A supplier to machine builders puts together cells that load machine tools and pass parts between stations. It needs a six-axis robot arm, delivered on its own platform with a gripper fitted, which a builder can set down, connect and teach. Many builders later fit a tool of their own, so the flange must be a standard one.

The halls are dry, with dust and grease about. The robot works two shifts, so whatever its motion wears out must be replaceable on site. If power or air fails, neither the arm nor the gripped part may drop. If the control of a main axis fails at full speed, the robot must stop itself within its range. The platform must stand free while a cell is set up, and may be anchored for production. The control cabinet is supplied separately.

| Need | Target or limit |
|---|---|
| Payload, gripper included | 20 kg, centre of mass 80 mm in front of the flange |
| Reach, waist axis to wrist centre | 1.7 m |
| Speed | 140°/s on the three main axes, 300°/s on the wrist axes |
| Waist turn | ±150° |
| Repeatability | ±0.1 mm |
| Forearm width, without hoses | 260 mm at most, to enter machine doors |
| Mass | robot 250 kg, complete with platform and gripper 700 kg at most |
| Platform floor space | 1.1 × 1.1 m at most |
| Parts to grip | 80 to 85 mm wide, up to 1.2 kg |
| Tool flange | ISO 9409-1-40-4-M6 |
| Supply | 400 V three-phase, 5 kW; air at 6 bar |
| Volume | 300 a year |
| Works cost, without cabinet | €10,000 at most |

# The design

**1. What 20 kg at full stretch asks**

The load's centre lies 125 + 80 = 205 mm beyond the wrist centre. The bend axis therefore holds 20 × 9.81 × 0.205 = 40 N m, and so does the roll axis when the wrist is bent square. Each kilogram added at the wrist centre costs the shoulder another 15 N m, so mass belongs near the base.

**2. Reach without long links**

I set the shoulder 170 mm ahead of the waist axis, with a lower arm of 780. The wrist centre lies 760 forward of the elbow and 140 above it, which is 773 in a straight line. Together that gives 1,723 mm. With the shoulder over the waist, the links would have to grow by 170 mm, and the payload's moment at the shoulder would rise from 345 to 378 N m before their own weight.

The lower arm stands on one side only. A fork would need a second bearing seat at each joint; here the reducers' own main bearings carry the tilt. The arm is a hollow casting with 8 mm walls, 108 mm wide at its waist and 100 deep.

**3. Torque for each axis**

The demands on axes 1 to 3 are estimates for full stretch with acceleration, still to be tested.

| Axis | Asked, N m | Rated / peak, N m | Drive |
|---|---|---|---|
| Waist | 1,320 | 980 / 2,450 | 3 kW, 133:1 |
| Shoulder | 1,980 | 1,100 / 3,060 | 3 kW, 145:1 |
| Elbow | 790 | 412 / 1,029 | 1.5 kW, 126:1 |
| Roll | 40, holding | 74 / 216 | 400 W, 83:1 |
| Bend | 40, holding | 63 / 137 | 400 W, 80:1 |
| Twist | none from a centred load | 22 / 56 | 200 W, 50:1 |

Cycloidal reducers take the main axes and lighter strain wave units the wrist. The waist and shoulder share one motor type, which saves a variant. At 160°/s the shoulder motor turns at 26.7 × 145 = 3,870 rpm, under its peak of 5,000.

**4. A waist that leaves its middle free**

A motor on the waist axis would block the cables. It stands 120 mm to the side instead, and drives a hollow reducer through gears of 26 and 94 teeth. The cables rise through a fixed sleeve of 60 mm bore. The gears come before the reducer, so their 0.08 mm of backlash shrinks 36.75 times: 0.08 / 94 / 36.75 × 1,848 gives 0.04 mm at the flange.

**5. A forearm that fits through a machine door**

A motor set directly on the bend axis would stand 126 mm beyond the forearm's side, about 206 from its middle. I lay motors 5 and 6 crosswise inside the forearm and reach the wrist by toothed belts. Over both covers the forearm is then 160 + 2 × 35.8 = 232 mm wide. Spiral mitre gears turn the sixth drive towards the flange. Bending also turns the flange a little, which the controller makes up for.

**6. Stopping a runaway axis**

With a fixed post and a 50 mm buffer on each side of it, the waist would lose more than 20° each way. Instead, a turret lug passes above the buffers and swings a pivoted steel lever into one of them. The limits are ±170°, and the lever is met about 1° later. The shoulder has two buffers, and the elbow two polyurethane pads on a steel block.

Every motor has a brake. The shoulder's holds 14 × 145 = 2,030 N m and the elbow's 8 × 126 = 1,008 N m, both above the estimated demand. At the shoulder that includes 154 kg m² × 7 rad/s² = 1,080 N m for acceleration, so about 900 is left to hold.

**7. Metal where it pays**

The base, turret and lower arm are ductile iron, for stiffness. From the elbow outward the castings are A356 aluminium, and the structural ones are heat-treated. The neck's tube, 93 outside and 78 inside, has a section modulus of 39,900 mm³; an estimated 530 N m bends it with 13 MPa.

The cost aim and 300 a year settle the process. Sand castings need only patterns; die-casting tools would not pay back, and milling such hollow links from solid would waste most of the metal. Flat covers and brackets are laser-cut, and one belt cover fits both sides.

**8. A platform that is its own ballast**

The deck is a 50.8 mm steel plate, 1,000 mm square, on four welded feet. At 408 kg the platform resists 408 × 9.81 × 0.47 = 1,880 N m about the feet's outer edge. At rest the outstretched arm asks about 900 N m of the shoulder, and less about that edge, so this serves for setting up. At full acceleration the shoulder alone may ask 1,980 N m, so four 22 mm holes take floor anchors. A light frame would need anchors from the first day.

**9. Keeping hold of the part**

The bought gripper closes by a spring of 110 N and opens with air. Its pads stand 88.7 mm apart when open and 76.7 when closed. At a friction of 0.3 they hold 2 × 0.3 × 110 = 66 N, against 12 N of weight at rest. What braking from full speed and greasy pads take of that must still be worked out.

**10. Cables that twist and bend**

The trunk makes one coil round axis 1 in the base, rises through the sleeve, and loops past the shoulder and the elbow. A separate wrist harness plugs in under the elbow's rear cover and runs along the roll axis, so it can be changed alone. The tool hose hangs slack beside the forearm. A battery board in the base keeps the encoders' turn counts.

**Making**

- Castings: sand-cast, then milled and bored.
- Shafts, sleeves and flanges: turned, with seal tracks hardened and ground.
- Waist gears: hobbed in tempered steel and nitrided, so no quench distorts them.
- Bought: motors, reducers, belts, bearings, seals, buffers, connectors, valve and gripper.

**Assembly and service**

1. Weld the platform; fit the base, waist buffers and stop lever.
2. Fit the waist sleeve and reducer. Press the gear bearing onto its input sleeve on the bench, so the force stays out of the reducer.
3. Add the turret, its motors, the shoulder reducer and the lower arm.
4. Build up the elbow housing on a bench, then hang it on the arm and add the neck.
5. Build the forearm and wrist, tension the belts through slotted motor plates, and screw the forearm on.
6. Thread the harnesses, close the covers, fit the gripper and set the zeros with pins and a blade.

Belts are reached under the covers, and grease goes in through nipples and plugs.

**Check against the brief**

- Payload: peak torque met on paper; motor heating over two shifts and the bearings are to be tested. I estimate 2,400 of 2,450 N m of tilt at the waist and 530 of 580 at the roll joint, which is too thin for an estimate: both must be worked out from weighed parts, and the speed cut or a larger reducer fitted if either goes over.
- Reach: met, 1,723 mm.
- Speed: met by motor speed, with 160°/s as the slowest main axis and 360°/s as the slowest wrist axis; full speed needs the anchors, and room to brake above deck and floor.
- Waist turn: met, ±170°.
- Repeatability: to be tested.
- Forearm width: met, 232 mm. The slack hose swings outside it and must be watched at doors until it has a guide, which is not in the model yet.
- Mass: met, 220 kg and 629 kg.
- Floor space: met, 1.0 × 1.0 m.
- Gripped parts: width met, with 1.8 mm free on each side of an 85 mm part; weight met at rest.
- Tool flange: met, with four M6 on a 40 mm circle, a 25 mm pilot bore and a 6 mm dowel hole.
- Supply: 400 V and 6 bar met. The 5 kW is to be tested, since the motors' ratings add up to 8.5 kW and the controller must keep them from peaking together.
- Holding without power or air: met at rest by brakes and spring; whether the grip holds the part through a brake stop must still be worked out. At roll and bend the brakes hold at least 1.3 × 80 = 104 N m against 40. The wrist brakes act through belts, so a broken belt frees its axis. Before release, a life test must set how early the belts are changed.
- Runaway stop: to be tested at the waist; missed at the shoulder, where a lowered arm can strike the deck or the floor before it reaches the forward buffer, and at the elbow: with the lower arm level its axis lies 655 mm above the floor, and the wrist centre swings 773 mm from it. Before release, a monitor independent of the axis control must be added, to cut the drives and close the brakes before the arm can meet either. The braking path has to be worked out, and will cost speed close to both; the motors' brakes are built to hold, so such stops must be tested.
- Free standing: met at rest, with less than 900 of 1,880 N m; missed in motion, which must be slow before anchoring. The monitor that guards the deck must also hold the arm to a setting-up speed until the platform is bolted down; an emergency stop at full stretch decides how slow.
- Volume: suited to 300 a year.
- Cost: not costed, so the €10,000 is not shown; bought parts and castings must be priced before release. Shared motors, sand castings and laser-cut sheet serve it.
- Wear and replacement: to be tested, cable life above all. The wrist harness unplugs. The waist coil, the shoulder loop, the elbow conduit and the tool hose bend more tightly than is usual, and I treat them as wearing parts. The life test must set when they are changed, or which bends to widen. The first three are one harness, changed whole.
- Dust: covers and gear rooms are sealed, but the base is open through the turret's cable hole and two drains. It suits a dry hall, not washing, once the bare battery board inside gets a coating, still to be specified.
- The controller must keep the arm, the tool and the load at least 200 mm above the floor, and so 49 mm clear of the deck; the shoulder's stops alone would let them strike both. A builder who fits another tool enters its size. The model does not yet have this height limit, the independent monitor with its braking path and setting-up speed, or an interval for changing the belts.

design.py (build123d, millimetres) builds the pieces and their assembly, and ends with product, the parts list, where each made piece names the folder of its shop programs. Its other words: bodies: what moves as one, the first standing still; joins: how the copies of a body hold; joints: a tree, each at 0 in the pose drawn; stops: copies that meet at the end of a range; couples: gears, screws, belts and cables; order: each copy with the way it comes from, and how far; show: about six seconds of the product at work; yearly: how many are made in a year; spec: the ratings, loads, sizes and flows of such a product; drives: what moves each axis; tools: tool points with their payload; harnesses: wires and cables with their ends, holds and runs, cut to length; tolerances: datums, sizes and fits that matter, by piece. Part 1 of 5:

FILE: design.py
"""Six-axis handling robot, 20 kg and 1.7 m, on its platform, with a pneumatic gripper."""

import math
from functools import cache
from typing import NamedTuple

from build123d import *


# ---------------------------------------------------------------- screws, seats and patterns
PITCH = {3: 0.5, 4: 0.7, 5: 0.8, 6: 1, 8: 1.25, 10: 1.5, 12: 1.75, 16: 2, 20: 2.5}
TAP_DRILL = {3: 2.5, 4: 3.3, 5: 4.2, 6: 5, 8: 6.8, 10: 8.5, 12: 10.2, 16: 14, 20: 17.5}
CLEARANCE = {3: 3.4, 4: 4.5, 5: 5.5, 6: 6.6, 8: 9, 10: 11, 12: 13.5, 16: 18}
COUNTERBORE = {3: 6.5, 4: 8, 5: 10, 6: 11, 8: 15, 10: 18, 12: 20, 16: 36}
CAP_HEAD = {3: (5.5, 2.5), 4: (7, 3), 5: (8.5, 4), 6: (10, 5), 8: (13, 6), 10: (16, 8), 12: (18, 10), 16: (24, 14)}  # across, key
BUTTON_HEAD = {4: 7.6, 6: 10.5}
WASHER = {4: (4.3, 9, 0.8), 5: (5.3, 10, 1), 6: (6.4, 12, 1.6), 16: (17, 30, 3)}  # ISO 7089
CLINCH_NUT, CLINCH_SHANK = (11, 4), (8.7, 0.9)  # M6: across, high
PLAY, MILLED_PLAY = 0.04, 0.15  # off a turned spigot, and off a milled one
UNIT_PLAY = 0.02  # the spigots of motors and reducers are h7, and their seats H7
PRESS = 0.02  # of ground bearing journals and reamed dowel holes; half of it under small rings
SEAL_PRESS, END_FLOAT = 0.3, 0.5  # of a shaft seal in its bore and on its track; behind an outer ring or a dowel that slides in its H7 seat
SLOT_PLAY = 0.03  # over the nominal size of a dowel in a milled slot
LEAD_IN = 0.5
DRAFT = 1.2
STOCK, RIM_STOCK = 3, 2  # on cast faces that are machined, and on the rims of covers
RIM_PARTING = Plane.XY.offset(-RIM_STOCK)
UP = (Align.CENTER, Align.CENTER, Align.MIN)
WAYS = {"+X": ((1, 0, 0), (0, 1, 0)), "-X": ((-1, 0, 0), (0, -1, 0)), "+Y": ((0, 1, 0), (-1, 0, 0)),
        "-Y": ((0, -1, 0), (1, 0, 0)), "+Z": ((0, 0, 1), (1, 0, 0)), "-Z": ((0, 0, -1), (1, 0, 0))}


def facing(way, x=0, y=0, z=0):
    """The plane through a point that looks one way; on upright planes the second axis points up."""
    return Plane((x, y, z), x_dir=WAYS[way][1], z_dir=WAYS[way][0])


def polar(radius, angle, centre=(0, 0)):
    return centre[0] + radius * math.cos(math.radians(angle)), centre[1] + radius * math.sin(math.radians(angle))


def pilot_size(d):
    return d - UNIT_PLAY


def circle(d, count, start=90):
    return tuple(polar(d / 2, start + 360 * k / count) for k in range(count))


def grid(xs, ys):
    return tuple((x, y) for x in xs for y in ys)


def corners(w, h):
    return grid((-w / 2, w / 2), (-h / 2, h / 2))


class Bolts(NamedTuple):
    """A pattern of screws. The seat is the face with the threads, and looks toward the heads."""
    m: int
    length: float
    grip: float
    points: tuple = ((0, 0),)
    seat: Plane = Plane.XY
    through: float = 0  # the wall, if it is tapped right through
    fine: float = 0  # the pitch, if it isn't the coarse one

    @property
    def pitch(self):
        return self.fine or PITCH[self.m]

    @property
    def drill(self):
        return self.m - self.fine if self.fine else TAP_DRILL[self.m]

    @property
    def thread(self):
        return self.through or math.ceil(self.length - self.grip + 1.5 * self.pitch)

    @property
    def depth(self):
        return self.through or self.thread + math.ceil(2 * self.pitch)

    def on(self, seat):
        return self._replace(seat=seat)


class Flat(NamedTuple):
    """A milled face, as far as the cutter sweeps; round if it has no height."""
    plane: Plane
    w: float
    h: float = 0


class Bore(NamedTuple):
    """A stepped bore: (diameter, depth) from its mouth."""
    plane: Plane
    steps: tuple


class Turned(NamedTuple):
    """A turned piece along z: (diameter, up to z) from its start, outside and inside."""
    start: float
    outside: tuple
    inside: tuple = ()
    ramp: tuple = ()  # leads a seal's lip onto the thinner end: rise, length


class Key(NamedTuple):
    w: int
    h: int
    length: int
    sunk: float  # into the shaft
    hub: float  # depth of the hub's keyway


class Motor(NamedTuple):
    """AC servomotor; the flange face lies on z = 0 and the shaft points up."""
    name: str
    grams: int
    frame: int
    lengths: tuple  # stator, brake, encoder
    pilot: tuple
    shaft: tuple
    collar: int  # height of the shaft's shoulder
    key: Key
    key_at: int
    bolts: Bolts
    angled: bool = False  # round angled sockets, not flush ones


class Reducer(NamedTuple):
    """Cycloidal or strain wave unit; the output face lies on z = 0 and the input looks up."""
    name: str
    grams: tuple  # case, output, input
    output: int
    front: int
    flange: tuple  # diameter, from, to
    rear: tuple  # diameter, to
    length: int
    bore: int  # room for the input
    case_bolts: Bolts
    output_bolts: Bolts


# ---------------------------------------------------------------- axes
SHOULDER_X, SHOULDER_Z = 170, 504
ARM_LENGTH = 780
ELBOW_RISE = 140
FOREARM_LENGTH = 760
FLANGE_X = 125
POSE = {"waist": 5, "shoulder": -16, "elbow": 21, "roll": 0, "bend": 85, "twist": 0}  # from arm upright, forearm and flange forward
# The controller keeps to these limits. Buffers lie 0.5 to 3 degrees beyond both ends on axes 1 to 3.
# On this platform the controller must also stop the shoulder before the arm comes down on the deck.
LIMITS = {"waist": (-170, 170), "shoulder": (-64, 142), "elbow": (-165, 73), "roll": (-180, 180), "bend": (-130, 130), "twist": (-360, 360)}
# Mastering: a pin passes through holes in both links of axes 1 to 4, and a stepped blade drops into two notches on axes 5 and 6.
ZERO_PIN, ELBOW_PIN, ROLL_PIN, ZERO_DEPTH = 8, 10, 5, 14
ZERO_NOTCH = (4.8, 3)  # width, depth
ELBOW_MASTERED_AT = 70  # the other axes at 0

# ---------------------------------------------------------------- motors, reducers, belts, gears
SMALL_KEY = Key(5, 5, 16, 3, 2.3)
MAIN_MOTOR = Motor("AC servomotor 3 kW 400 V 9.2 A, 9.55 N m at 3000 rpm, 5000 rpm peak, frame 130, 24 V brake 14 N m, 17-bit absolute encoder", 10500, 130, (120, 50, 45),
                   (110, 6), (22, 55), 10, Key(6, 6, 32, 3.5, 2.8), 34, Bolts(8, 25, 12, circle(145, 4, 45)), True)
ELBOW_MOTOR = Motor("AC servomotor 1.5 kW 400 V 4.2 A, 4.77 N m, 5000 rpm peak, frame 100, 24 V brake 8 N m, 17-bit absolute encoder", 5900, 100, (110, 40, 35),
                    (95, 3), (19, 55), 10, MAIN_MOTOR.key, 34, Bolts(8, 25, 10, circle(115, 4, 45)))
WRIST_MOTOR = Motor("AC servomotor 400 W 400 V 1.4 A, 1.27 N m, 6000 rpm peak, frame 60, 24 V brake 1.3 N m, 17-bit absolute encoder", 1600, 60, (70, 32, 24),
                    (50, 3), (14, 30), 7, SMALL_KEY, 16, Bolts(5, 12, 7, circle(70, 4, 45)))
TWIST_MOTOR = WRIST_MOTOR._replace(name="AC servomotor 200 W 400 V 0.9 A, 0.64 N m, 6000 rpm peak, frame 60, 24 V brake 1.3 N m, 17-bit absolute encoder",
                                   grams=1250, lengths=(52, 32, 24))
WAIST_RATIO, SHOULDER_RATIO, ELBOW_RATIO, ROLL_RATIO, BEND_RATIO, TWIST_RATIO = 36.75, 145, 126, 50, 80, 50
WAIST_UNIT = Reducer(f"cycloidal reducer, hollow 100C, {WAIST_RATIO} to 1, 980 N m, with angular-contact main bearings and lip seal", (8200, 10000, 1300),
                     176, 200, (250, 26, 48), (200, 66), 72, 72, Bolts(10, 80, 62, circle(233, 16, 0), through=22), Bolts(12, 70, 52, circle(150, 9)))
SHOULDER_UNIT = Reducer(f"cycloidal reducer 125N, {SHOULDER_RATIO} to 1, 1225 N m, with angular-contact main bearings and lip seal", (5600, 7800, 500),
                        160, 184, (221, 30, 54), (180, 72), 80, 40, Bolts(10, 40, 24, circle(203, 16)), Bolts(12, 35, 17, circle(126, 12)))
ELBOW_UNIT = Reducer(f"cycloidal reducer 42N, {ELBOW_RATIO} to 1, 412 N m, with angular-contact main bearings and lip seal", (2500, 3500, 300),
                     118, 134, (159, 30, 50), (130, 60), 65, 35, Bolts(6, 35, 20, circle(148, 16)), Bolts(12, 30, 12, circle(90, 3, 13) + circle(90, 3, 47)))
ROLL_UNIT = Reducer(f"strain wave reducer, hollow 32, {ROLL_RATIO} to 1, 76 N m, with crossed roller bearing", (3060, 900, 400),
                    94, 115, (147, 16, 27), (115, 60), 60, 44, Bolts(5, 50, 34, circle(134, 12, 15)), Bolts(5, 25, 17, circle(72, 12)))
BEND_UNIT = Reducer(f"strain wave reducer, shaft input 25, {BEND_RATIO} to 1, 63 N m, with crossed roller bearing and a dowel hole in its output", (1100, 400, 150),
                    68, 90, (110, 15, 25), (80, 41), 41, 17, Bolts(4, 20, 10, circle(101, 10)), Bolts(5, 16, 8, circle(54, 8)))
TWIST_UNIT = Reducer(f"strain wave reducer, shaft input 20, {TWIST_RATIO} to 1, 25 N m, with crossed roller bearing", (750, 280, 130),
                     68, 74, (92, 17, 25), (68, 42), 66, 17, Bolts(4, 20, 8, circle(83, 8, 22.5)), Bolts(4, 12, 6, circle(60, 8, 22.5)))
UNIT_GAP = 0.2  # between the parts of a bought unit that turn in each other
O_RING_CORD, O_RING_WIDTH, O_RING_DEPTH, O_RING_OFFSET = 2, 2.8, 1.6, 2.5  # the ring's middle lies so far outside its pilot
CARRIER_RINGS = {WAIST_UNIT.output: 164, SHOULDER_UNIT.output: 90, ELBOW_UNIT.output: 60}
SLEEVE_RING, BEND_RING, TRUNNION_RING = 68, 58, 61
ELBOW_MOTOR_RING = ELBOW_MOTOR.pilot[0] - O_RING_CORD - 2 * O_RING_OFFSET  # in the corner of the seat, under the end of the spigot
INPUT_SEAL_DEPTH = 20
SHAFT_END_BOLT, SEAL_WASHER = Bolts(6, 16, 5), (6.7, 11, 1)  # the washer keeps grease out of an input gear's keyway
SET_SCREW, PULLEY_SCREW_AT = (4, 4), 5
ROLL_INPUT = (54, 72, 36)  # end of the hollow shaft: diameter, height, bore
# The waist gears are finish-hobbed in tempered steel on their ground bores, and nitrided: no quench follows the cut. Their flanks bear 580 MPa at peak torque.
GEAR_MODULE, CENTRE_TEETH, PINION_TEETH, BACKLASH = 2, 94, 26, 0.04  # off each gear's teeth; flanks hobbed, not ground
PINION_Y = GEAR_MODULE * (CENTRE_TEETH + PINION_TEETH) / 2
GEAR_SEAT = 81  # shoulder of the waist reducer's input sleeve
GEAR_BEARING = (80, 100, 10)
GEAR_JOURNAL = GEAR_BEARING[0] + PRESS
CENTRE_GEAR = Turned(0, ((GEAR_MODULE * (CENTRE_TEETH + 2), 18), (86, 22)), ((GEAR_JOURNAL + 0.03, 22),))  # 80 F7: it slides over the journal
CENTRE_GEAR_BOLTS = Bolts(5, 20, 12, circle(106, 6), through=8)
PINION_LENGTH = 46
PINION = Turned(0, ((GEAR_MODULE * (PINION_TEETH + 2), 21), (40, PINION_LENGTH)), ((MAIN_MOTOR.shaft[0], PINION_LENGTH),))
PINION_WASHER = Turned(0, ((30, 4),), ((CLEARANCE[SHAFT_END_BOLT.m], 4),))
MITRE_TEETH, MITRE_FACE, MITRE_BACK, MITRE_HUB, MITRE_SPIRAL = 20, 9, 37, 32, 35
MITRE_SHIM = (14, 20, 0.5)  # behind each gear; chosen in steps of 0.1 to set the backlash
MITRE_SHOULDER = MITRE_BACK + MITRE_SHIM[2]
MITRE_SHAFT_END, MITRE_KEY_AT, MITRE_SCREW_AT = 16, 27, 30  # from the wrist centre
BELT_PITCH, BELT_WIDTH, BELT_BACK, BELT_LAND = 5, 9, 1.17, 0.57  # HTD 5M
BELT_TOOTH = ((0.8, 1.9), (1.5, 0))  # half a tooth: along the belt, depth
GROOVE_DEPTH, GROOVE_RADIUS, GROOVE_FLARE, GROOVE_TIP = 2.16, 1.56, 6, 0.48  # HTD 5M pulley groove: depth, root radius, degrees a flank, tip radius
PULLEY_TEETH, ROLL_PULLEY_TEETH = 24, 40
PULLEY_HUB, PULLEY_FLANGE, PULLEY_FACE = (27, 8), (42, 1.5), 11
BELT_Z = WRIST_MOTOR.collar + PULLEY_HUB[1] + PULLEY_FLANGE[1] + PULLEY_FACE / 2  # above the motor's flange
ROLL_BELT, BEND_BELT, TWIST_BELT = 325, 450, 600
THIN_SHEET, SHEET, PLATE, THICK_PLATE, GASKET, GASKET_GAP = 1.9, 3.04, 4.76, 6.35, 1, 0.8


def pitch_radius(teeth):
    return teeth * BELT_PITCH / (2 * math.pi)


def belt_centres(length, teeth=PULLEY_TEETH):
    """Distance from a pulley of so many teeth to its motor's pulley."""
    straight = length - BELT_PITCH * (teeth + PULLEY_TEETH) / 2
    return (straight + math.sqrt(straight ** 2 - 8 * (pitch_radius(teeth) - pitch_radius(PULLEY_TEETH)) ** 2)) / 4


# ---------------------------------------------------------------- platform
DECK_SIDE, DECK_THICK, DECK_CORNER = 1000, 50.8, 50
FOOT_SIDE, FOOT_HEIGHT, FOOT_WALL, FOOT_RADIUS, FOOT_SPACING = 139.7, 100, 7.94, 10, 800
DECK_Z = FOOT_HEIGHT + DECK_THICK
ANCHOR_D, ANCHOR_POINTS = 22, corners(780, 780)  # it stands by its weight; for full speed it is anchored to the floor here
LIFTING_HOLES = [Bolts(20, 26, 0, grid((-350, 350), (0,)), facing(way, *polar(DECK_SIDE / 2, 90 * k), DECK_THICK / 2)) for k, way in enumerate(("+X", "+Y", "-X", "-Y"))]

# ---------------------------------------------------------------- base; origin on axis 1, in the mounting face
BASE_FOOT = (350, 322, 20)
BASE_PADS = (150, 320, 170)
BASE_BOX = (200, 175)
BASE_RADIUS, BASE_TOP, BASE_REAR, BASE_WALL = 152, 230, -222, 12
BASE_CEILING, BASE_HOLE = 194, 64
RECESS = 4  # pilots of the cycloidal carriers
SLEEVE_RECESS = 19
FOOT_BOLTS = Bolts(16, 50, 21, corners(290, 260))
FOOT_WASHER = WASHER[FOOT_BOLTS.m]
DOWEL, DOWEL_POINTS = (12, 30), grid((158,), (-85, 85))
DOWEL_SLOT = 14  # the base takes one dowel in a hole, and the other in a slot that points at it
CONNECTOR_SEAT, CONNECTOR_PLATE, CONNECTOR_WINDOW = facing("-X", BASE_REAR, 0, 90), (186, 166), (156, 120)
BATTERY_SEAT, BATTERY_COVER, BATTERY_WINDOW = facing("+Y", 0, 154, 92), (110, 112), (88, 80)
CONNECTOR_BOLTS = Bolts(5, 14, PLATE + GASKET_GAP, grid((-85, -28, 28, 85), (-72, 72)), CONNECTOR_SEAT)
BATTERY_BOLTS = Bolts(5, 10, SHEET + GASKET_GAP, corners(72, 96), BATTERY_SEAT, 9)
# Stop of axis 1: the turret's lug swings a lever into one of two buffers, each backed by a cast lug.
# Stretched out with 20 kg at full speed (830 J), the buffer gives 23 mm at 96 kN, and the turret runs 12 degrees on against 60 kN.
WAIST_STOP_RADIUS, WAIST_BUFFER, WAIST_BUFFER_Z = 170, (63, 50), 221
BUFFER_STUD = Bolts(10, 12, 0)
STOP_LEVER, STOP_LEVER_TAIL, STOP_PIN, STOP_PIN_HOLE = (60.3, 22.2, 125), 12, (12, 100), 12.2
STOP_PIVOT = facing("-X", BASE_REAR, 0, 157)
STOP_WELL, STOP_WELL_FLOOR, STOP_WELL_WALL = (68, 54), 139, 8  # packed with grease
BASE_LUG_XS, BASE_LUG_THICK, BASE_LUG_FOOT, BASE_LUG_WEB, BASE_LUG_TOP = (-219, -110), 32, 165, 205, 252
BASE_LUG_Y = STOP_LEVER[1] / 2 + WAIST_BUFFER[1]
WAIST_STOPS = [BUFFER_STUD._replace(seat=Plane(facing(way, -WAIST_STOP_RADIUS, side * BASE_LUG_Y, WAIST_BUFFER_Z).location * Rot(-DRAFT, 0, 0)), through=BASE_LUG_THICK - 2)
               for way, side in (("+Y", -1), ("-Y", 1))]
WAIST_ZERO = (-124, -77)
GREASE_NIPPLE, GREASE_PLUG = Bolts(6, 5.5, 0), Bolts(10, 8, 0, fine=1)
BASE_PLUG_Y, BASE_PLUG_BOSS = -120, 26  # the outlet under the waist reducer
BASE_GREASE = [(GREASE_PLUG.on(facing("-Y", 0, BASE_PLUG_Y, BASE_TOP - SLEEVE_RECESS + GREASE_PLUG.m / 2)), 72)]  # each port with the length of its passage
WAIST_SEAT = facing("+Z", z=BASE_TOP - RECESS)
SLEEVE_BOLTS = Bolts(5, 16, 6, circle(86, 4, 45), facing("+Z", z=BASE_TOP - SLEEVE_RECESS))
BASE_PAD_HOLES = Bolts(6, 10, 0, grid((0,), (-10, 10)), facing("-Y", 58, -159, 93))
BASE_DRAINS = [Flat(Plane((0, side * 135, 3), x_dir=(0, side, 0), z_dir=(0, 0, -1)), 104, 140) for side in (-1, 1)]  # reliefs in the sole
BASE_FLATS = {"sole": Flat(facing("-Z", -25), 430, 330), "top": Flat(facing("+Z", z=BASE_TOP), 216),
              "rear": Flat(CONNECTOR_SEAT, 240, 200), "side": Flat(BATTERY_SEAT, 204, 130)}
BASE_BORE = Bore(facing("+Z", z=BASE_TOP), ((WAIST_UNIT.output, RECESS), (100, SLEEVE_RECESS)))
# The sleeve's ramp reaches the seal only when the reducer's spigot already guides the turret.
WAIST_SLEEVE = Turned(0, ((100 - PLAY, SLEEVE_BOLTS.grip), (70, 147)), ((60, 147),), (2, 6))
SOCKET_Y, SOCKET_FLANGE, SOCKET_CUTOUT, HOOD = 45, (43, 113, 5), (35, 86), (43, 94, 76)  # heavy-duty connector, size 16B
SOCKET_HEIGHT, SOCKET_BACK, HOOD_GLAND = 28, 14, (36, 34)
HOOD_PEG, LEVER_GRIP, LEVER_THICK = (25, SOCKET_HEIGHT + 9), (60, 44), 2  # locking levers: along the hood, height
SOCKET_BOLTS = Bolts(4, 10, SOCKET_FLANGE[2], corners(32, 103), through=PLATE)
AIR_INLET, AIR_INLET_THREAD, AIR_INLET_REACH = (0, 30), 14, 18
BRACKET_TOP = facing("+Y")
BASE_BRACKET = (52, 40, 146, THICK_PLATE, 8)  # width, foot, arm, thickness, inner radius
BASE_BRACKET_AT = -14  # below the middle of the connector plate
BASE_BRACKET_BOLTS = Bolts(5, 10, PLATE, grid((-10, 10), (-28,)), through=THICK_PLATE)
BASE_CLIP_AT, BASE_CLIP_TURN = (18, 135), 162  # it sends the harness into a coil round axis 1
BOARD, BOARD_THICK, BOARD_CORNER, BOARD_HOLE, STANDOFF = (80, 72), 1.6, 2, 3.2, 10
CELL_X, CELL_YS, CELL_PEG_D = -26, (18, -1), 2.64  # plus poles of the two AA holders; their pegs
CELL_PEGS = [(CELL_X + u, y + v) for y in CELL_YS for u, v in ((2.75, 6), (49.23, -6))]
BOARD_BOLTS = Bolts(3, 6, BOARD_THICK, corners(71, 63))
STANDOFF_BOLTS = BOARD_BOLTS._replace(length=8, grip=SHEET)

# ---------------------------------------------------------------- turret; origin on axis 1, in its underside
TURRET_Z = BASE_TOP - RECESS + WAIST_UNIT.flange[2]
SHOULDER = (SHOULDER_X, SHOULDER_Z - TURRET_Z)
TURRET_PARTING = facing("-Y", y=-25)
TURRET_RADIUS, TURRET_TOP, TURRET_SOLE = 136, 80, -6
RING_RADIUS, RING_LUG_HEIGHT = 117, 157
RING_CONE = ((108, -24), (92, STOCK))  # radius, and height over the motor's seat
HUB_Y = -100  # both hub faces of the lower arm
RING_Y = HUB_Y - RECESS + SHOULDER_UNIT.flange[2]
RING_SEAT = facing("-Y", SHOULDER[0], RING_Y, SHOULDER[1])
WAIST_MOTOR_SEAT = facing("+Z", 0, PINION_Y, 88)
SHOULDER_MOTOR_SEAT = facing("+Y", SHOULDER[0], 8, SHOULDER[1])
# Stops of axis 2: the lower arm's lug meets a buffer on a cast lug. At full speed with 20 kg (600 J) it gives 27 mm at 61 kN.
SHOULDER_STOP_RADIUS, SHOULDER_BUFFER, SHOULDER_BUFFER_Y, STOP_GAP = 146, (50, 60), -75, 2
ARM_LUG = (40, 52, -56)  # width, length, tip
TURRET_LUG, TURRET_LUG_Y, EAR_AT = (34, 58), -102, 42
TURRET_LUG_AT = ARM_LUG[0] / 2 + STOP_GAP + SHOULDER_BUFFER[1]
SHOULDER_ENDS = [(TURRET_PARTING.location * Location(SHOULDER, -end) * Pos(0, SHOULDER_STOP_RADIUS), math.copysign(1, end)) for end in LIMITS["shoulder"]]  # with the way on
SHOULDER_STOPS = [BUFFER_STUD.on(Plane(end * Location((side * TURRET_LUG_AT, 0, TURRET_PARTING.origin.Y - SHOULDER_BUFFER_Y), (0, side * (DRAFT - 90), 0))))
                  for end, side in SHOULDER_ENDS]
EARS = [tuple((end * Pos(side * EAR_AT, 0)).position)[::2] for end, side in SHOULDER_ENDS]
EAR_HOLES = Bolts(6, 0, 36, tuple(EARS), facing("-Y", y=-12))
WAIST_LUG = (149, 188, 26, 18)  # under the sole: from, to, width, height
ZERO_TAB = 20  # its height
TURRET_BOLTS = WAIST_UNIT.case_bolts._replace(points=tuple(p for k, p in enumerate(WAIST_UNIT.case_bolts.points) if k not in (0, 3, 4, 5, 15)))
WAIST_SEAL, SHOULDER_SEAL, ELBOW_SEAL, ROLL_SEAL = (70, 90, 10), (40, 62, 7), (35, 52, 7), (100, 120, 12)
GEAR_ROOM, PINION_POCKET, TURRET_HOLE, WAIST_SEAL_Z = 55, (68, 16), 76, 78
SHOULDER_THROAT, ELBOW_THROAT = 50, 42  # cored for the input gears
TURRET_BORES = {"waist": Bore(facing("-Z"), ((WAIST_UNIT.rear[0], GEAR_ROOM), (GEAR_BEARING[1], GEAR_ROOM + GEAR_BEARING[2] + END_FLOAT), (WAIST_SEAL[1], WAIST_SEAL_Z))),
                "ring": Bore(RING_SEAT, ((SHOULDER_UNIT.rear[0], 22),)),
                "waist motor": Bore(WAIST_MOTOR_SEAT, ((MAIN_MOTOR.pilot[0], 7),)),
                "shoulder motor": Bore(SHOULDER_MOTOR_SEAT, ((MAIN_MOTOR.pilot[0], 7), (SHOULDER_SEAL[1], INPUT_SEAL_DEPTH)))}
TURRET_BRACKET = (60, 175, 63, THICK_PLATE, 8)
TURRET_BRACKET_SEAT = facing("-X", -138, -20, 200)
TURRET_BRACKET_BOLTS = Bolts(6, 16, THICK_PLATE, grid((-18, 18), (-160,)), TURRET_BRACKET_SEAT)
TURRET_CLIP_AT = (0, 35)
TURRET_CLIP_BOLT = Bolts(6, 8, 2, ((-10, 14),), facing("-Y", -22, -140, 40))
SHOULDER_CLIP_TURN = -38  # it sends the harness up, in an arch over axis 2
SHELF_TOP, GROMMET_Z = 95, 94.5
GROMMET = ((32, -8), (38, -8), (38.7, -6), (38.9, 0), (41, 0), (41, 6), (32, 6))  # half its section; the harness turns freely in it
GROMMET_SLIT, GROMMET_ROUNDS = 1, ((5, 2), (6, 6))
LEAD_CLIP_BOLTS = Bolts(6, 8, 2, grid((-54, 54), (28.5,)), facing("+Z", z=SHELF_TOP - 3))
LEAD_CLIP_FLATS = [Flat(Plane(LEAD_CLIP_BOLTS.seat.location * Pos(x, y + 3)), 32) for x, y in LEAD_CLIP_BOLTS.points]
TURRET_TIE_BOLT = Bolts(4, 8, 2, seat=facing("+Z", -122, 28, TURRET_TOP - 3))
TURRET_TIE_FLAT = Flat(TURRET_TIE_BOLT.seat, 24)
WAIST_LUG_FLATS = [Flat(facing("-Z", 175, side * (WAIST_LUG[2] / 2 + 30)), 120, 60) for side in (1, -1)]
TURRET_FLATS = {"sole": Flat(Plane(facing("-Z").location * Rot(0, 0, 90)), 330, 294), "waist motor": Flat(WAIST_MOTOR_SEAT, 200, 150), "ring": Flat(RING_SEAT, 232),
                "shoulder motor": Flat(SHOULDER_MOTOR_SEAT, 200), "bracket": Flat(facing("-X", -138, -20, 40), 80, 100), "clip": Flat(TURRET_CLIP_BOLT.seat, 100, 100)}
SHOULDER_ZERO_RADIUS = 130
RING_LUG_HOLES = (facing("+Y", SHOULDER[0], -12, SHOULDER[1]), grid((0,), (SHOULDER_ZERO_RADIUS, 146)), ZERO_PIN, 30)
CONE_MIDDLE, CONE_SLOPE = (Vector(RING_CONE[0]) + Vector(RING_CONE[1])) / 2, Vector(RING_CONE[1]) - Vector(RING_CONE[0])
TURRET_GREASE = [(GREASE_NIPPLE.on(facing("+Z", -68, -67, 76)), 24), (GREASE_PLUG.on(facing("+Y", 0, 168, 36)), 18),
                 (GREASE_PLUG.on(Plane(SHOULDER_MOTOR_SEAT.from_local_coords((0, CONE_MIDDLE.X, CONE_MIDDLE.Y)), z_dir=(0, -CONE_SLOPE.X, CONE_SLOPE.Y))), 45)]

# ---------------------------------------------------------------- lower arm; origin on axis 2, z toward axis 3
ARM_PARTING = facing("-Y", y=-120)
ARM_HUBS, ARM_WAIST = (95, 82), 54  # radii, half width
ARM_INNER_Y, ARM_OUTER_Y, ARM_WEB_Y, ARM_EDGE, ARM_WALL = -105, -205, -126, 20, 8
ARM_SCOOPS = ((130, -15), (600, 815))  # each from the outer face down to the web
ARM_PADS, ARM_PAD = (182, 512), (76, 28, 6)
ARM_LUG_FOOT, ARM_LUG_FACE = 5, facing("+Y", y=ARM_LUG[2])
ARM_LUG_HOLE = Bolts(10, 14, 0, ((0, 158),), ARM_LUG_FACE)
ARM_RIB = 22  # carries the stop lug from side wall to side wall
# One long plate carries both clips inside the arm. Its tail stands out of the lower window, where its pin seats in a notch of the sill.
CLIP_PLATE, CLIP_PLATE_HOLE, CLIP_PLATE_SPINE = (68, 44), (27, 22), (20, -72, 414)  # each pad; its clip's screw; width, from, to
CLIP_PLATE_PADS = [z - ARM_PADS[0] for z in ARM_PADS]
CLIP_PLATE_PIN, CLIP_PLATE_PIN_AT, SILL_NOTCH = (6, 14), (0, -47), (6.35, 12)
CLIP_PLATE_BOLTS = Bolts(6, 20, ARM_WALL + ARM_PAD[2] - 1, grid((-16, 16), (0,)), through=THICK_PLATE)
ARM_CLIP_SEATS = [facing("-Y", 0, ARM_OUTER_Y + ARM_WALL, z) for z in ARM_PADS]
ARM_HUB_SEATS = [facing("+Y", 0, HUB_Y, z) for z in (0, ARM_LENGTH)]
ARM_FLATS = [Flat(ARM_HUB_SEATS[0], 200, 200), Flat(facing("+Y", 0, HUB_Y, ARM_LENGTH - 30), 200, 240)]
ARM_GATE = Flat(facing("-Z", 0, -115, 5 - ARM_HUBS[0]), 80, 50)  # where the runner is milled off
ARM_TOOLING_HOLES = Bolts(6, 0, ARM_WALL + 1, grid((-30, 30), (105, 620)), facing("+Y", y=ARM_INNER_Y - ARM_WALL - 1))  # they hold it on the mill
ARM_BOLTS = [unit.output_bolts.on(facing("-Y", 0, HUB_Y - RECESS, z)) for unit, z in ((SHOULDER_UNIT, 0), (ELBOW_UNIT, ARM_LENGTH))]
ARM_BORES = [Bore(seat, ((unit.output, RECESS),)) for seat, unit in zip(ARM_HUB_SEATS, (SHOULDER_UNIT, ELBOW_UNIT))]
ARM_GREASE = [(GREASE_NIPPLE.on(facing("-Y", 0, ARM_WEB_Y + 2, z)), 22) for z in (0, ARM_LENGTH)]
# Stops of axis 3: one degree past either limit, a cast lug of the elbow housing meets the whole face of a polyurethane pad, 95 Shore A.
# At full speed with 20 kg and the rotor (140 J, 4.9 J/cm3) it gives 11 mm at 36 kN, and bends the lug with 60 MPa. The conduit stays 9 degrees off the arm.
STOP_BLOCK_RADIUS, STOP_BLOCK_WIDTH, STOP_BLOCK_ANGLE, STOP_BLOCK_THICK = 118, 32, 50, 40
STOP_BLOCK_TURN = 27  # its middle, behind the arm's centre line
STOP_PAD = (STOP_BLOCK_WIDTH, 36, 25)
STOP_PAD_AT = STOP_BLOCK_THICK - STOP_PAD[1] / 2
ELBOW_ZERO_RADIUS = 125
STOP_BLOCK_BOSS = (26, 31)
STOP_BLOCK_BOLTS = Bolts(12, 45, 26, tuple(polar(STOP_BLOCK_RADIUS, a - 90) for a in (-16, 0)), Plane(ARM_HUB_SEATS[1].location * Rot(0, 0, STOP_BLOCK_TURN)))
ARM_ZEROS = [(ARM_LUG_FACE, ((0, SHOULDER_ZERO_RADIUS),), ZERO_PIN, ZERO_DEPTH),
             (facing("+Y", 0, ARM_INNER_Y, ARM_LENGTH), (polar(ELBOW_ZERO_RADIUS, 180 + ELBOW_MASTERED_AT),), ELBOW_PIN, ARM_WALL + 1)]

# ---------------------------------------------------------------- elbow housing; origin on axis 3, x along the forearm
DRUM = ((0, 0, 92), (92, 20, 45), (92, 47, 45))  # circles that the side cover's outline runs round
DRUM_END, DRUM_RIM = 186, 13
BOX_FRONT, BOX_TOP, BOX_RIGHT, BOX_LEFT, BOX_EDGE, BOX_WALL = 178, 262, -44, 130, 20, 7
BARREL = (147, 160, 230)  # diameter, from, to
PULLEY_WAY = (BOX_RIGHT + BOX_WALL + 1, 72)  # cored from the barrel into the box, for the roll pulley: right side, depth
TOP_PADS, TOP_PAD_Z = ((8, 56), (104, 136)), 279
TOP_PLATE, TOP_PLATE_WINDOW, TOP_PLATE_SEAT = (136, 130), (38, 100, 6, 12, 9), facing("+Z", 72, 43, TOP_PAD_Z)
TOP_PLATE_BOLTS = Bolts(5, 10, THIN_SHEET, corners(96, 106), TOP_PLATE_SEAT)
FRONT_BOSS, WALL_PAD = (160, 186, 200, 248), (60, 24, 4)
FRONT_BOSS_HOLES = Bolts(5, 6, 0, grid((8, 40), (0,)), facing("+X", FRONT_BOSS[1], 0, 230))
BARREL_GUSSET = (((162, 88, 12), (168, 120, 12)), 58)  # under the barrel, on the right wall: outline, height
ELBOW_SEAT = facing("-Y", y=HUB_Y - RECESS + ELBOW_UNIT.flange[2])
ELBOW_MOTOR_SEAT = Plane(facing("+Y", y=-8).location * Rot(0, 0, 60))
BARREL_SEAT = facing("+X", BARREL[2], 0, ELBOW_RISE)
ELBOW_LUG = (34, 44, -97)  # thickness, width, tip
ELBOW_LUG_AT = STOP_PAD[2] + STOP_GAP + ELBOW_LUG[0] / 2 + (HUB_Y + STOP_PAD_AT) * math.tan(math.radians(DRAFT))  # from the end of the stop block
ELBOW_LUGS = [Rot(0, 0, end - STOP_BLOCK_TURN + side * STOP_BLOCK_ANGLE / 2) * Pos(side * ELBOW_LUG_AT, -STOP_BLOCK_RADIUS)
              for end, side in zip(LIMITS["elbow"], (-1, 1))]  # the upper one, for the backward end
ELBOW_LUG_POINTS = [tuple(lug.position)[:2] for lug in ELBOW_LUGS]
ELBOW_LUG_RIB, ELBOW_LUG_BED = (13, -70), (24, -20)  # between the lugs, and behind them inside the wall: half width, face
ELBOW_ZERO = (facing("-Y", y=ELBOW_LUG[2]), ((ELBOW_ZERO_RADIUS, 0),), ELBOW_PIN, ZERO_DEPTH)
SIDE_COVER = tuple((-x, z, r) for x, z, r in DRUM[::-1])  # the same, seen from outside
SIDE_COVER_BOLTS = Bolts(4, 12, SHEET + GASKET_GAP, ((-84, 85.5), (0, 85.5), (85.5, 0), (0, -85.5), (-86, -37.5), (-130.5, 33)), facing("+Y", y=DRUM_END))
REAR_SEAT = facing("-X", 0, (BOX_RIGHT + BOX_LEFT) / 2, 181)
REAR_FLANGE, REAR_DOME, REAR_WINDOW, COVER_WALL = (172, 158, 7), (142, 128, 64), (146, 132), 4
REAR_CHEEKS = (156, 100, 55)  # the dome is widened between the screws
REAR_COVER_BOLTS = Bolts(4, 16, 6 + GASKET_GAP, corners(159, 114) + corners(90, 145), REAR_SEAT)
FITTING_SEAT = facing("-Y", 78, -46, 208)
FITTING_D, FITTING_BORE, FITTING_NECK, FITTING_SOCKET = 42, 31, 16, (46, 24)
FITTING_BOLTS = Bolts(4, 12, 4, grid((0,), (-32, 32)), FITTING_SEAT, 10)
VALVE_SEAT, VALVE = facing("+Z", 80, 45, 260), (26, 100, 16)
VALVE_BOLTS = Bolts(3, 16, VALVE[2] - 5, grid((-8, 8), (12,)), VALVE_SEAT, 8)
AIR_PORT, AIR_ELBOW_MOUTH = Bolts(5, 4, 0), facing("+X", 18, 0, 11)
VALVE_PORTS = AIR_PORT._replace(points=grid((0,), (-16, 38)), seat=facing("+Z", z=VALVE[2]))
ELBOW_CLIP_BOLTS = CLIP_PLATE_BOLTS._replace(length=16, grip=BOX_WALL + WALL_PAD[2] - 1, seat=facing("-Y", 90, BOX_RIGHT + BOX_WALL, 130))
ROLL_MOTOR_X, ROLL_MOTOR_ANGLE = 136, 40
ROLL_BELT_PLANE = Plane(facing("+X", ROLL_MOTOR_X, 0, ELBOW_RISE).location * Rot(0, 0, ROLL_MOTOR_ANGLE))
ROLL_MOTOR_PLACE = ROLL_BELT_PLANE.location * Pos(belt_centres(ROLL_BELT, ROLL_PULLEY_TEETH), 0)
MOTOR_PLATE, MOTOR_PLATE_EARS, MOTOR_PLATE_TRAVEL = 62, (46, 100), 4
MOTOR_PLATE_BOLTS = Bolts(5, 20, THICK_PLATE, corners(22, 82))
ROLL_PLATE_BOLTS = MOTOR_PLATE_BOLTS.on(Plane(ROLL_MOTOR_PLACE * Location((0, 0, THICK_PLATE), (180, 0, 0))))
POINTER_PAD = (54, 24)
POINTER_BOLTS = Bolts(5, 16, THICK_PLATE, grid((-9, 9), (0,)), facing("-Y", 202, -79, ELBOW_RISE))
POINTER_DOWEL, POINTER_DOWEL_POINTS = (4, 12), grid((-19, 19), (0,))  # reamed at assembly, with the zero pin in; they keep the zero of axis 4 to 0.02 degrees
ELBOW_FLATS = {"reducer": Flat(ELBOW_SEAT, 176), "side": Flat(facing("+Y", 22, DRUM_END), 280, 196), "rear": Flat(REAR_SEAT, 240, 164),
               "barrel": Flat(BARREL_SEAT, 156), "fitting": Flat(FITTING_SEAT, 80, 90), "valve": Flat(Plane(VALVE_SEAT.location * Rot(0, 0, 90)), 190, 40),
               "top": Flat(TOP_PLATE_SEAT, 190, 140), "pointer": Flat(POINTER_BOLTS.seat, 100, 60)}
MILLED_SEAT = 0.04  # over size, G7: its two reducer seats are too large for the boring head, and are finish-milled to a plug gauge
ELBOW_BORES = {"reducer": Bore(ELBOW_SEAT, ((ELBOW_UNIT.rear[0] + MILLED_SEAT, 22),)),
               "motor": Bore(ELBOW_MOTOR_SEAT, ((ELBOW_MOTOR.pilot[0], ELBOW_MOTOR.pilot[1] + O_RING_DEPTH), (ELBOW_SEAL[1], INPUT_SEAL_DEPTH), (ELBOW_THROAT + STOCK, 25))),
               "barrel": Bore(BARREL_SEAT, ((ROLL_UNIT.rear[0] + MILLED_SEAT, 35),))}
ELBOW_MOTOR_FLAT = Flat(ELBOW_MOTOR_SEAT, 135)
ELBOW_TOOLING_HOLES = (ELBOW_SEAT, ELBOW_UNIT.case_bolts.points[11:], ELBOW_UNIT.case_bolts.drill, 49)  # these run through, to hold it on the mill
PLUG_ANGLE = 180 / len(ELBOW_UNIT.case_bolts.points)  # between two screws of the reducer
ELBOW_PLUG_RADIUS, ELBOW_PLUG_BOSS = 98, 30
ELBOW_GREASE = [(GREASE_PLUG.on(Plane(Rot(0, PLUG_ANGLE, 0) * facing("-Z", 0, -37, -ELBOW_PLUG_RADIUS).location)), 36)]

# ---------------------------------------------------------------- roll joint and neck
ROLL_X = BARREL[2] + ROLL_UNIT.flange[2]  # the reducer's output face
SEAL_RING = Turned(0, ((BARREL[0], 31),), ((ROLL_UNIT.front, 14), (108, 18), (ROLL_SEAL[1], 31)))
SEAL_RING_BOLTS = ROLL_UNIT.case_bolts.on(facing("+Z", z=ROLL_UNIT.flange[1] - ROLL_UNIT.flange[2]))
ROLL_FLANGE_FLOOR, ROLL_FLANGE_FACE, NECK_SPIGOTS = 30, 34, (86, 100)
ROLL_FLANGE = Turned(-2, ((ROLL_SEAL[0], 17), (BARREL[0], ROLL_FLANGE_FACE)),
                     ((ROLL_UNIT.output, 0), (34, ROLL_FLANGE_FLOOR), (NECK_SPIGOTS[0], ROLL_FLANGE_FACE)), (1.5, 4))
ROLL_ZERO = (facing("-X", -BARREL[0] / 2, 0, 25), ((0, 0),), ROLL_PIN, ZERO_DEPTH)
POINTER_REACH = ROLL_X + ROLL_ZERO[0].origin.Z - POINTER_BOLTS.seat.origin.X
ROLL_SLEEVE = Turned(-140, ((33.8, 0), (56, 4)), ((28, 4),))
ROLL_SLEEVE_BOLTS = Bolts(3, 10, 4, circle(46, 3), facing("+Z", z=ROLL_FLANGE_FLOOR))
ROLL_PULLEY_LENGTH = ROLL_X - ROLL_INPUT[1] - (ROLL_MOTOR_X + BELT_Z - PULLEY_FACE / 2)
ROLL_PULLEY_D = 2 * (pitch_radius(ROLL_PULLEY_TEETH) - BELT_LAND)
ROLL_PULLEY = Turned(-3, ((57.5, ROLL_PULLEY_LENGTH - PULLEY_FACE), (ROLL_PULLEY_D, ROLL_PULLEY_LENGTH)), ((ROLL_INPUT[0], 0), (ROLL_INPUT[2], ROLL_PULLEY_LENGTH)))
ROLL_PULLEY_BOLTS = Bolts(4, 40, ROLL_PULLEY_LENGTH, circle(46, 6))
NECK_X, NECK_LENGTH, NECK_D, NECK_BORE, NECK_SPIGOT = ROLL_X + ROLL_FLANGE_FACE, 134, 93, 78, 3.5
NECK_FLANGE = (160, 144, 17)
NECK_BOLTS = Bolts(6, 30, 14, circle(126, 8, 22.5), facing("+X"))
NECK_DOWEL, NECK_DOWEL_POINTS = (6, 16), ((0, 63), (34, 60))  # one in each flange

# ---------------------------------------------------------------- forearm; origin in the wrist centre
FOREARM_REAR = NECK_X + NECK_LENGTH - FOREARM_LENGTH
FOREARM_RADIUS, FOREARM_SIDE, FOREARM_WALL = 73, 80, 8
FORK_GAP, FORK_ROOT = 49, -112
FORK_BEVEL = (54, 30)  # the tool swings in over the fork's root: height of its edge, slope
FOREARM_SEAT = facing("-X", FOREARM_REAR)
FOREARM_BOLTS = Bolts(6, 30, NECK_FLANGE[2], grid((-68, 0, 68), (-60, 60)) + grid((-68, 68), (0,)), FOREARM_SEAT)
NECK_FLANGE_BOLTS = (NECK_BOLTS, FOREARM_BOLTS.on(facing("-X", NECK_LENGTH)))
FOREARM_BORE, FOREARM_HOLE, FOREARM_BULKHEAD = Bore(FOREARM_SEAT, ((NECK_SPIGOTS[1], 11),)), 64, 22
FOREARM_SIDES = [Plane((0, side * FOREARM_SIDE, 0), x_dir=(1, 0, 0), z_dir=(0, side, 0)) for side in (1, -1)]  # bend side, twist side
MOTOR_XS = [-belt_centres(BEND_BELT), -belt_centres(TWIST_BELT)]
MOTOR_WINDOW = (70, 64)
CHEEK_SEAT = (112, 20)
CHEEK_BORES = [Bore(side, (CHEEK_SEAT, (BEND_UNIT.front, FOREARM_SIDE - FORK_GAP + 1))) for side in FOREARM_SIDES]
CHEEK_BOLTS = [BEND_UNIT.case_bolts._replace(seat=side.offset(-CHEEK_SEAT[1]), through=FOREARM_SIDE - CHEEK_SEAT[1] - FORK_GAP) for side in FOREARM_SIDES]
PLATE_BOSS = (38, 34, 16)  # inside the wall, for each pair of a motor plate's screws: length, from the motor's axis, depth
FOREARM_PLATE_BOLTS = [MOTOR_PLATE_BOLTS._replace(seat=Plane(side.location * Pos(x, 0)), through=PLATE_BOSS[2]) for side, x in zip(FOREARM_SIDES, MOTOR_XS)]
LID, LID_WINDOW = (146, 124), (118, 96)
LID_SEATS = [facing(way, -237, 0, z) for way, z in (("+Z", 75), ("-Z", -75))]
FOREARM_FLATS = {"seat": [Flat(FOREARM_SEAT, 200, 170)], "sides": [Flat(Plane(side.location * Pos(-130, 0)), 460, 170) for side in FOREARM_SIDES],
                 "lids": [Flat(seat, 180, 150) for seat in LID_SEATS]}
LID_BOLTS = Bolts(4, 10, SHEET + GASKET_GAP, grid((-64, 0, 64), (-55, 55)))
COVER_RADIUS, COVER_REAR, COVER_CORNER, COVER_RIM, COVER_HEIGHT, COVER_BEVEL, COVER_LAND = 71, -324, 26, 7, 35, 37, 13
COVER_BOLTS = Bolts(4, 16, 7 + GASKET_GAP, grid((-285, -190, -95, 0), (-64.5, 64.5)) + grid((-317.5,), (-30, 30)) + tuple(polar(64.5, angle) for angle in (-30, 30)))
TIE_BRACKET = (24, 22, 34, THIN_SHEET, THIN_SHEET)
TIE_BRACKET_SEAT = Plane(FOREARM_SEAT.location * Location((0, 25, -FOREARM_BORE.steps[0][1]), (0, 0, 180)))
TIE_BRACKET_BOLTS = Bolts(4, 10, THIN_SHEET, grid((-6, 6), (-16,)), TIE_BRACKET_SEAT, FOREARM_BULKHEAD - FOREARM_BORE.steps[0][1])
BEND_MARK = (30, 79)  # lug with the zero notch of axis 5: length, top
FOREARM_NOTCH = ((0, FORK_GAP - 4), (0, FOREARM_SIDE), BEND_MARK[1] - 1)  # from, to, top

# ---------------------------------------------------------------- wrist; origin in the wrist centre, x along axis 6
WRIST_RADIUS, WRIST_SIDE, WRIST_ROOM, WRIST_THROAT = 52, 47, 68, 50
OUTPUT_PILOT = 2
BEND_Y = WRIST_SIDE - OUTPUT_PILOT  # output face of the bend reducer
TOOL_FLANGE_THICK = 21
TWIST_X = FLANGE_X - TOOL_FLANGE_THICK
WRIST_NOSE = TWIST_X - TWIST_UNIT.flange[2]

WRIST_BORES = {"bend": Bore(facing("+Y", y=WRIST_SIDE), ((BEND_UNIT.output, OUTPUT_PILOT),)),
               "room": Bore(facing("-Y", y=-WRIST_SIDE), ((WRIST_ROOM, WRIST_SIDE + BEND_Y - BEND_UNIT.output_bolts.grip),)),
               "twist": Bore(facing("+X", WRIST_NOSE), ((TWIST_UNIT.rear[0], 19),))}
WRIST_FLATS = {name: Flat(bore.plane, 120, 120) for name, bore in WRIST_BORES.items()}
WRIST_GREASE = [(GREASE_PLUG.on(seat), 20) for seat in (facing("-X", -WRIST_RADIUS), facing("+Z", 0, -14, WRIST_RADIUS))]  # inlet and outlet of the mitre gears
WRIST_MARK = (20, 16, 37, 59)  # pad with the zero notch of axis 5: length, width, middle, top
WRIST_NOTCHES = [((0, WRIST_MARK[2] - 12), (0, WRIST_MARK[2] + 12), WRIST_MARK[3]), ((WRIST_NOSE - 10, 0), (WRIST_NOSE + 4, 0), TWIST_UNIT.flange[0] / 2)]
BEND_DOWEL, BEND_DOWEL_POINTS = (6, 16), (polar(24, 22.5),)  # keys the wrist body to the bend reducer's output
BEND_DOWEL_SLOT = 7  # it points at the axis, so the pilot alone centres the wrist body
BEND_DOWEL_PROUD = 6.5  # the h8 dowel slides by hand to the floor of its H7 hole, so no press loads the crossed rollers
BEND_SLOT_DEPTH = BEND_DOWEL_PROUD + END_FLOAT  # blind: its floor keeps the dowel out of the mitre gears
TRUNNION_BOLTS = Bolts(4, 20, 8, circle(79, 6), WRIST_BORES["room"].plane)
SHAFT_BEARING, CHEEK_BEARING = (15, 28, 7), (40, 52, 7)
SHAFT_BEARINGS_AT = (42, 69)  # from the wrist centre, as all that lies on axis 5
CAP_AT = FOREARM_SIDE - CHEEK_SEAT[1]
TRUNNION_END = SHAFT_BEARINGS_AT[1] + SHAFT_BEARING[2]
TRUNNION = Turned(40, ((WRIST_ROOM - PLAY, WRIST_SIDE), (88, WRIST_SIDE + TRUNNION_BOLTS.grip), (44, CAP_AT), (CHEEK_BEARING[0] + PRESS, TRUNNION_END)),
                  ((SHAFT_BEARING[1], SHAFT_BEARINGS_AT[0] + SHAFT_BEARING[2]), (24, SHAFT_BEARINGS_AT[1]), (SHAFT_BEARING[1], TRUNNION_END)))
TRUNNION_GROOVE = (WRIST_ROOM - 2 * O_RING_DEPTH, 42.5, 2.5)  # root, start, width
BEARING_CAP = Turned(0, ((CHEEK_SEAT[0] - MILLED_PLAY, 10),), ((CHEEK_BEARING[1], CHEEK_BEARING[2] + END_FLOAT), (48, 10)))  # centres itself on the bearing
MITRE_SHAFT = Turned(MITRE_SHAFT_END, ((14 - PLAY / 2, MITRE_SHOULDER), (18, SHAFT_BEARINGS_AT[0]), (SHAFT_BEARING[0] + PRESS / 2, FOREARM_SIDE + WRIST_MOTOR.collar),
                                       (14 - PLAY / 2, FOREARM_SIDE + WRIST_MOTOR.shaft[1])))
MITRE_SHAFT_KEYS = (MITRE_KEY_AT, FOREARM_SIDE + WRIST_MOTOR.key_at)
CIRCLIP_GROOVE = (14.3, 1.1)  # DIN 471, 15
TOOL_FLANGE = Turned(-OUTPUT_PILOT, ((74, 11), (50, TOOL_FLANGE_THICK)), ((TWIST_UNIT.output, 0), (20, 15), (25, TOOL_FLANGE_THICK)))  # ISO 9409-1-40-4-M6
TOOL_BOLTS = Bolts(6, 12, 5, circle(40, 4, 45), facing("+Z", z=TOOL_FLANGE_THICK))
TOOL_DOWEL, TOOL_DOWEL_POINTS = (6, 12), ((0, 20),)
TOOL_NOTCH = [(0, TOOL_FLANGE.outside[0][0] / 2 + out) for out in (ZERO_NOTCH[0], ZERO_NOTCH[0] / 2 - ZERO_NOTCH[1])]

# ---------------------------------------------------------------- gripper; origin in the tool flange's face, jaws along x
ADAPTER, ADAPTER_SPIGOT = (84, 62, 12), (25 - PLAY, 4)
GRIPPER, JAW, JAW_X, JAW_STROKE = (52, 62, 46), (56, 40, 8), 40, 6
GRIPPER_PORT = AIR_PORT.on(facing("-Y", 0, -GRIPPER[1] / 2, 18))
GRIPPER_VENT = GRIPPER_PORT._replace(points=((-11, -9),))
GRIPPER_DOWEL, GRIPPER_DOWEL_POINTS = (4, 10), grid((-21, 21), (0,))
DIAMOND_HEAD = (3.98, 1, 3.4)  # the second is a diamond pin, its lands across the line to the first: diameter, land, width
JAW_RODS, JAW_ROD_D = ((-5.5, -9), (5.5, 9)), 8
JAW_PINION, JAW_PINION_SEAT = (10, 6, 4, 12), facing("+Y", 0, JAW_RODS[1][0], GRIPPER[2] / 2)  # pitch circle, width, journal, length
GRIPPER_BOLTS = Bolts(5, 50, 40, corners(39, 47), facing("+Z", z=ADAPTER[2]), ADAPTER[2])
FINGER_PLATE, FINGER = (60, 64), (60, 40, 6)
FINGER_PLATE_AT, FINGER_AT = 10, 46  # their middles, from the jaw's
FINGER_PAD, FINGER_PAD_AT = (58, 22, 2), 54
JAW_BOLTS = Bolts(4, 12, THICK_PLATE, corners(30, 20), through=JAW[2])
FINGER_BOLTS = Bolts(5, 12, FINGER[2], grid((-15, 15), (35,)), through=THICK_PLATE)

# ---------------------------------------------------------------- harness clips
TRUNK_D, ARM_BUNDLE_D, CONDUIT_D, WRIST_BUNDLE_D, LEADS_D, AIR_LINE_D, MAIN_LEADS_D, ELBOW_LEADS_D = 30, 22, 34, 9, 15, 10, 22, 11
TIE_MOUNT = (12, 18, 8)
TIE_MOUNT_BOLTS = Bolts(4, 8, 2, grid((29,), ARM_PADS), facing("-Y", y=ARM_OUTER_Y - ARM_PAD[2]))
CLIP_WIDTH, CLIP_BAND, CLIP_LINER = 15, 1, 1.8
CLIP_BOLT = Bolts(6, 8, 2 * CLIP_BAND)


def clip_centre(d):
    """The bundle's axis, which runs along y, from the clip's screw."""
    return Vector(-d / 2 - 9, 0, d / 2 + CLIP_LINER + CLIP_BAND)


# The elbow bracket lies inside the housing's right wall, x to the rear; it is held by its tail, outside the rear window, while its screws are started.
# It has a tab for the clip behind the gland, a finger for the leads of motor 3, a step for the clip on axis 4, and a panel for both plug pairs
ELBOW_BRACKET_SEAT = facing("+Y", *ELBOW_CLIP_BOLTS.seat.origin)
GLAND_AT, ROLL_HOLD_AT = [ELBOW_BRACKET_SEAT.to_local_coords(point) for point in (FITTING_SEAT.offset(-23).origin, Vector(-20, 0, ELBOW_RISE))]
BRACKET_CLIPS = [Plane(point, x_dir=(0, way, 0), z_dir=normal).location * Pos(-clip_centre(d))
                 for point, way, normal, d in ((GLAND_AT, -1, (1, 0, 0), ARM_BUNDLE_D), (ROLL_HOLD_AT, 1, (0, 0, 1), WRIST_BUNDLE_D))]
BRACKET_NUTS = [*[Pos(*point, THIN_SHEET) for point in ELBOW_CLIP_BOLTS.points], *[seat * Location((0, 0, -THIN_SHEET), (180, 0, 0)) for seat in BRACKET_CLIPS]]
BRACKET_FRONT, BRACKET_FOOT, BRACKET_STEP, BRACKET_PANEL, BRACKET_REAR = -30, 28, 66, 96, 122  # along x
BRACKET_SPINE, BRACKET_FOOT_LOW = (-2, 36), -10  # along y
BRACKET_RELIEF = 6  # from a fold to the end of the gap beside it
BRACKET_FINGER, BRACKET_TAB, PLUG_PANEL = (-32, -14, 92), (46, 90, 26), (40, 106, 62)  # from y, to y, height
FINGER_HOLES, TIE_HOLE = (69, 85), 5  # heights, diameter
PANEL_PLUGS, PANEL_PLUG_Z = {"wrist power": (60, 31, 10), "wrist signal": (91, 22.4, 7.4)}, 50  # Mini-Fit and Micro-Fit 2x7 with panel ears: y, cut-out
LOCK_WASHER, RING_TERMINAL, EARTH_WASHER = (4.3, 8, 0.5), 1, WASHER[4]
EARTH_BOLT = Bolts(4, 8, LOCK_WASHER[2] + RING_TERMINAL + EARTH_WASHER[2])
EARTH_BOSS = 20
EARTH_SEATS = {"Base": facing("-X", -190, -66, 44), "Turret": Plane(TURRET_CLIP_BOLT.seat.location * Pos(-24, -13)), "Lower arm": facing("-Y", 34, ARM_WEB_Y, 78),
               "Elbow housing": facing("-X", 145, -10, 241), "Forearm": facing("+Z", -284, 38, 52)}  # each faces an opening
EARTH_BOLTS = {name: EARTH_BOLT.on(seat) for name, seat in EARTH_SEATS.items()}
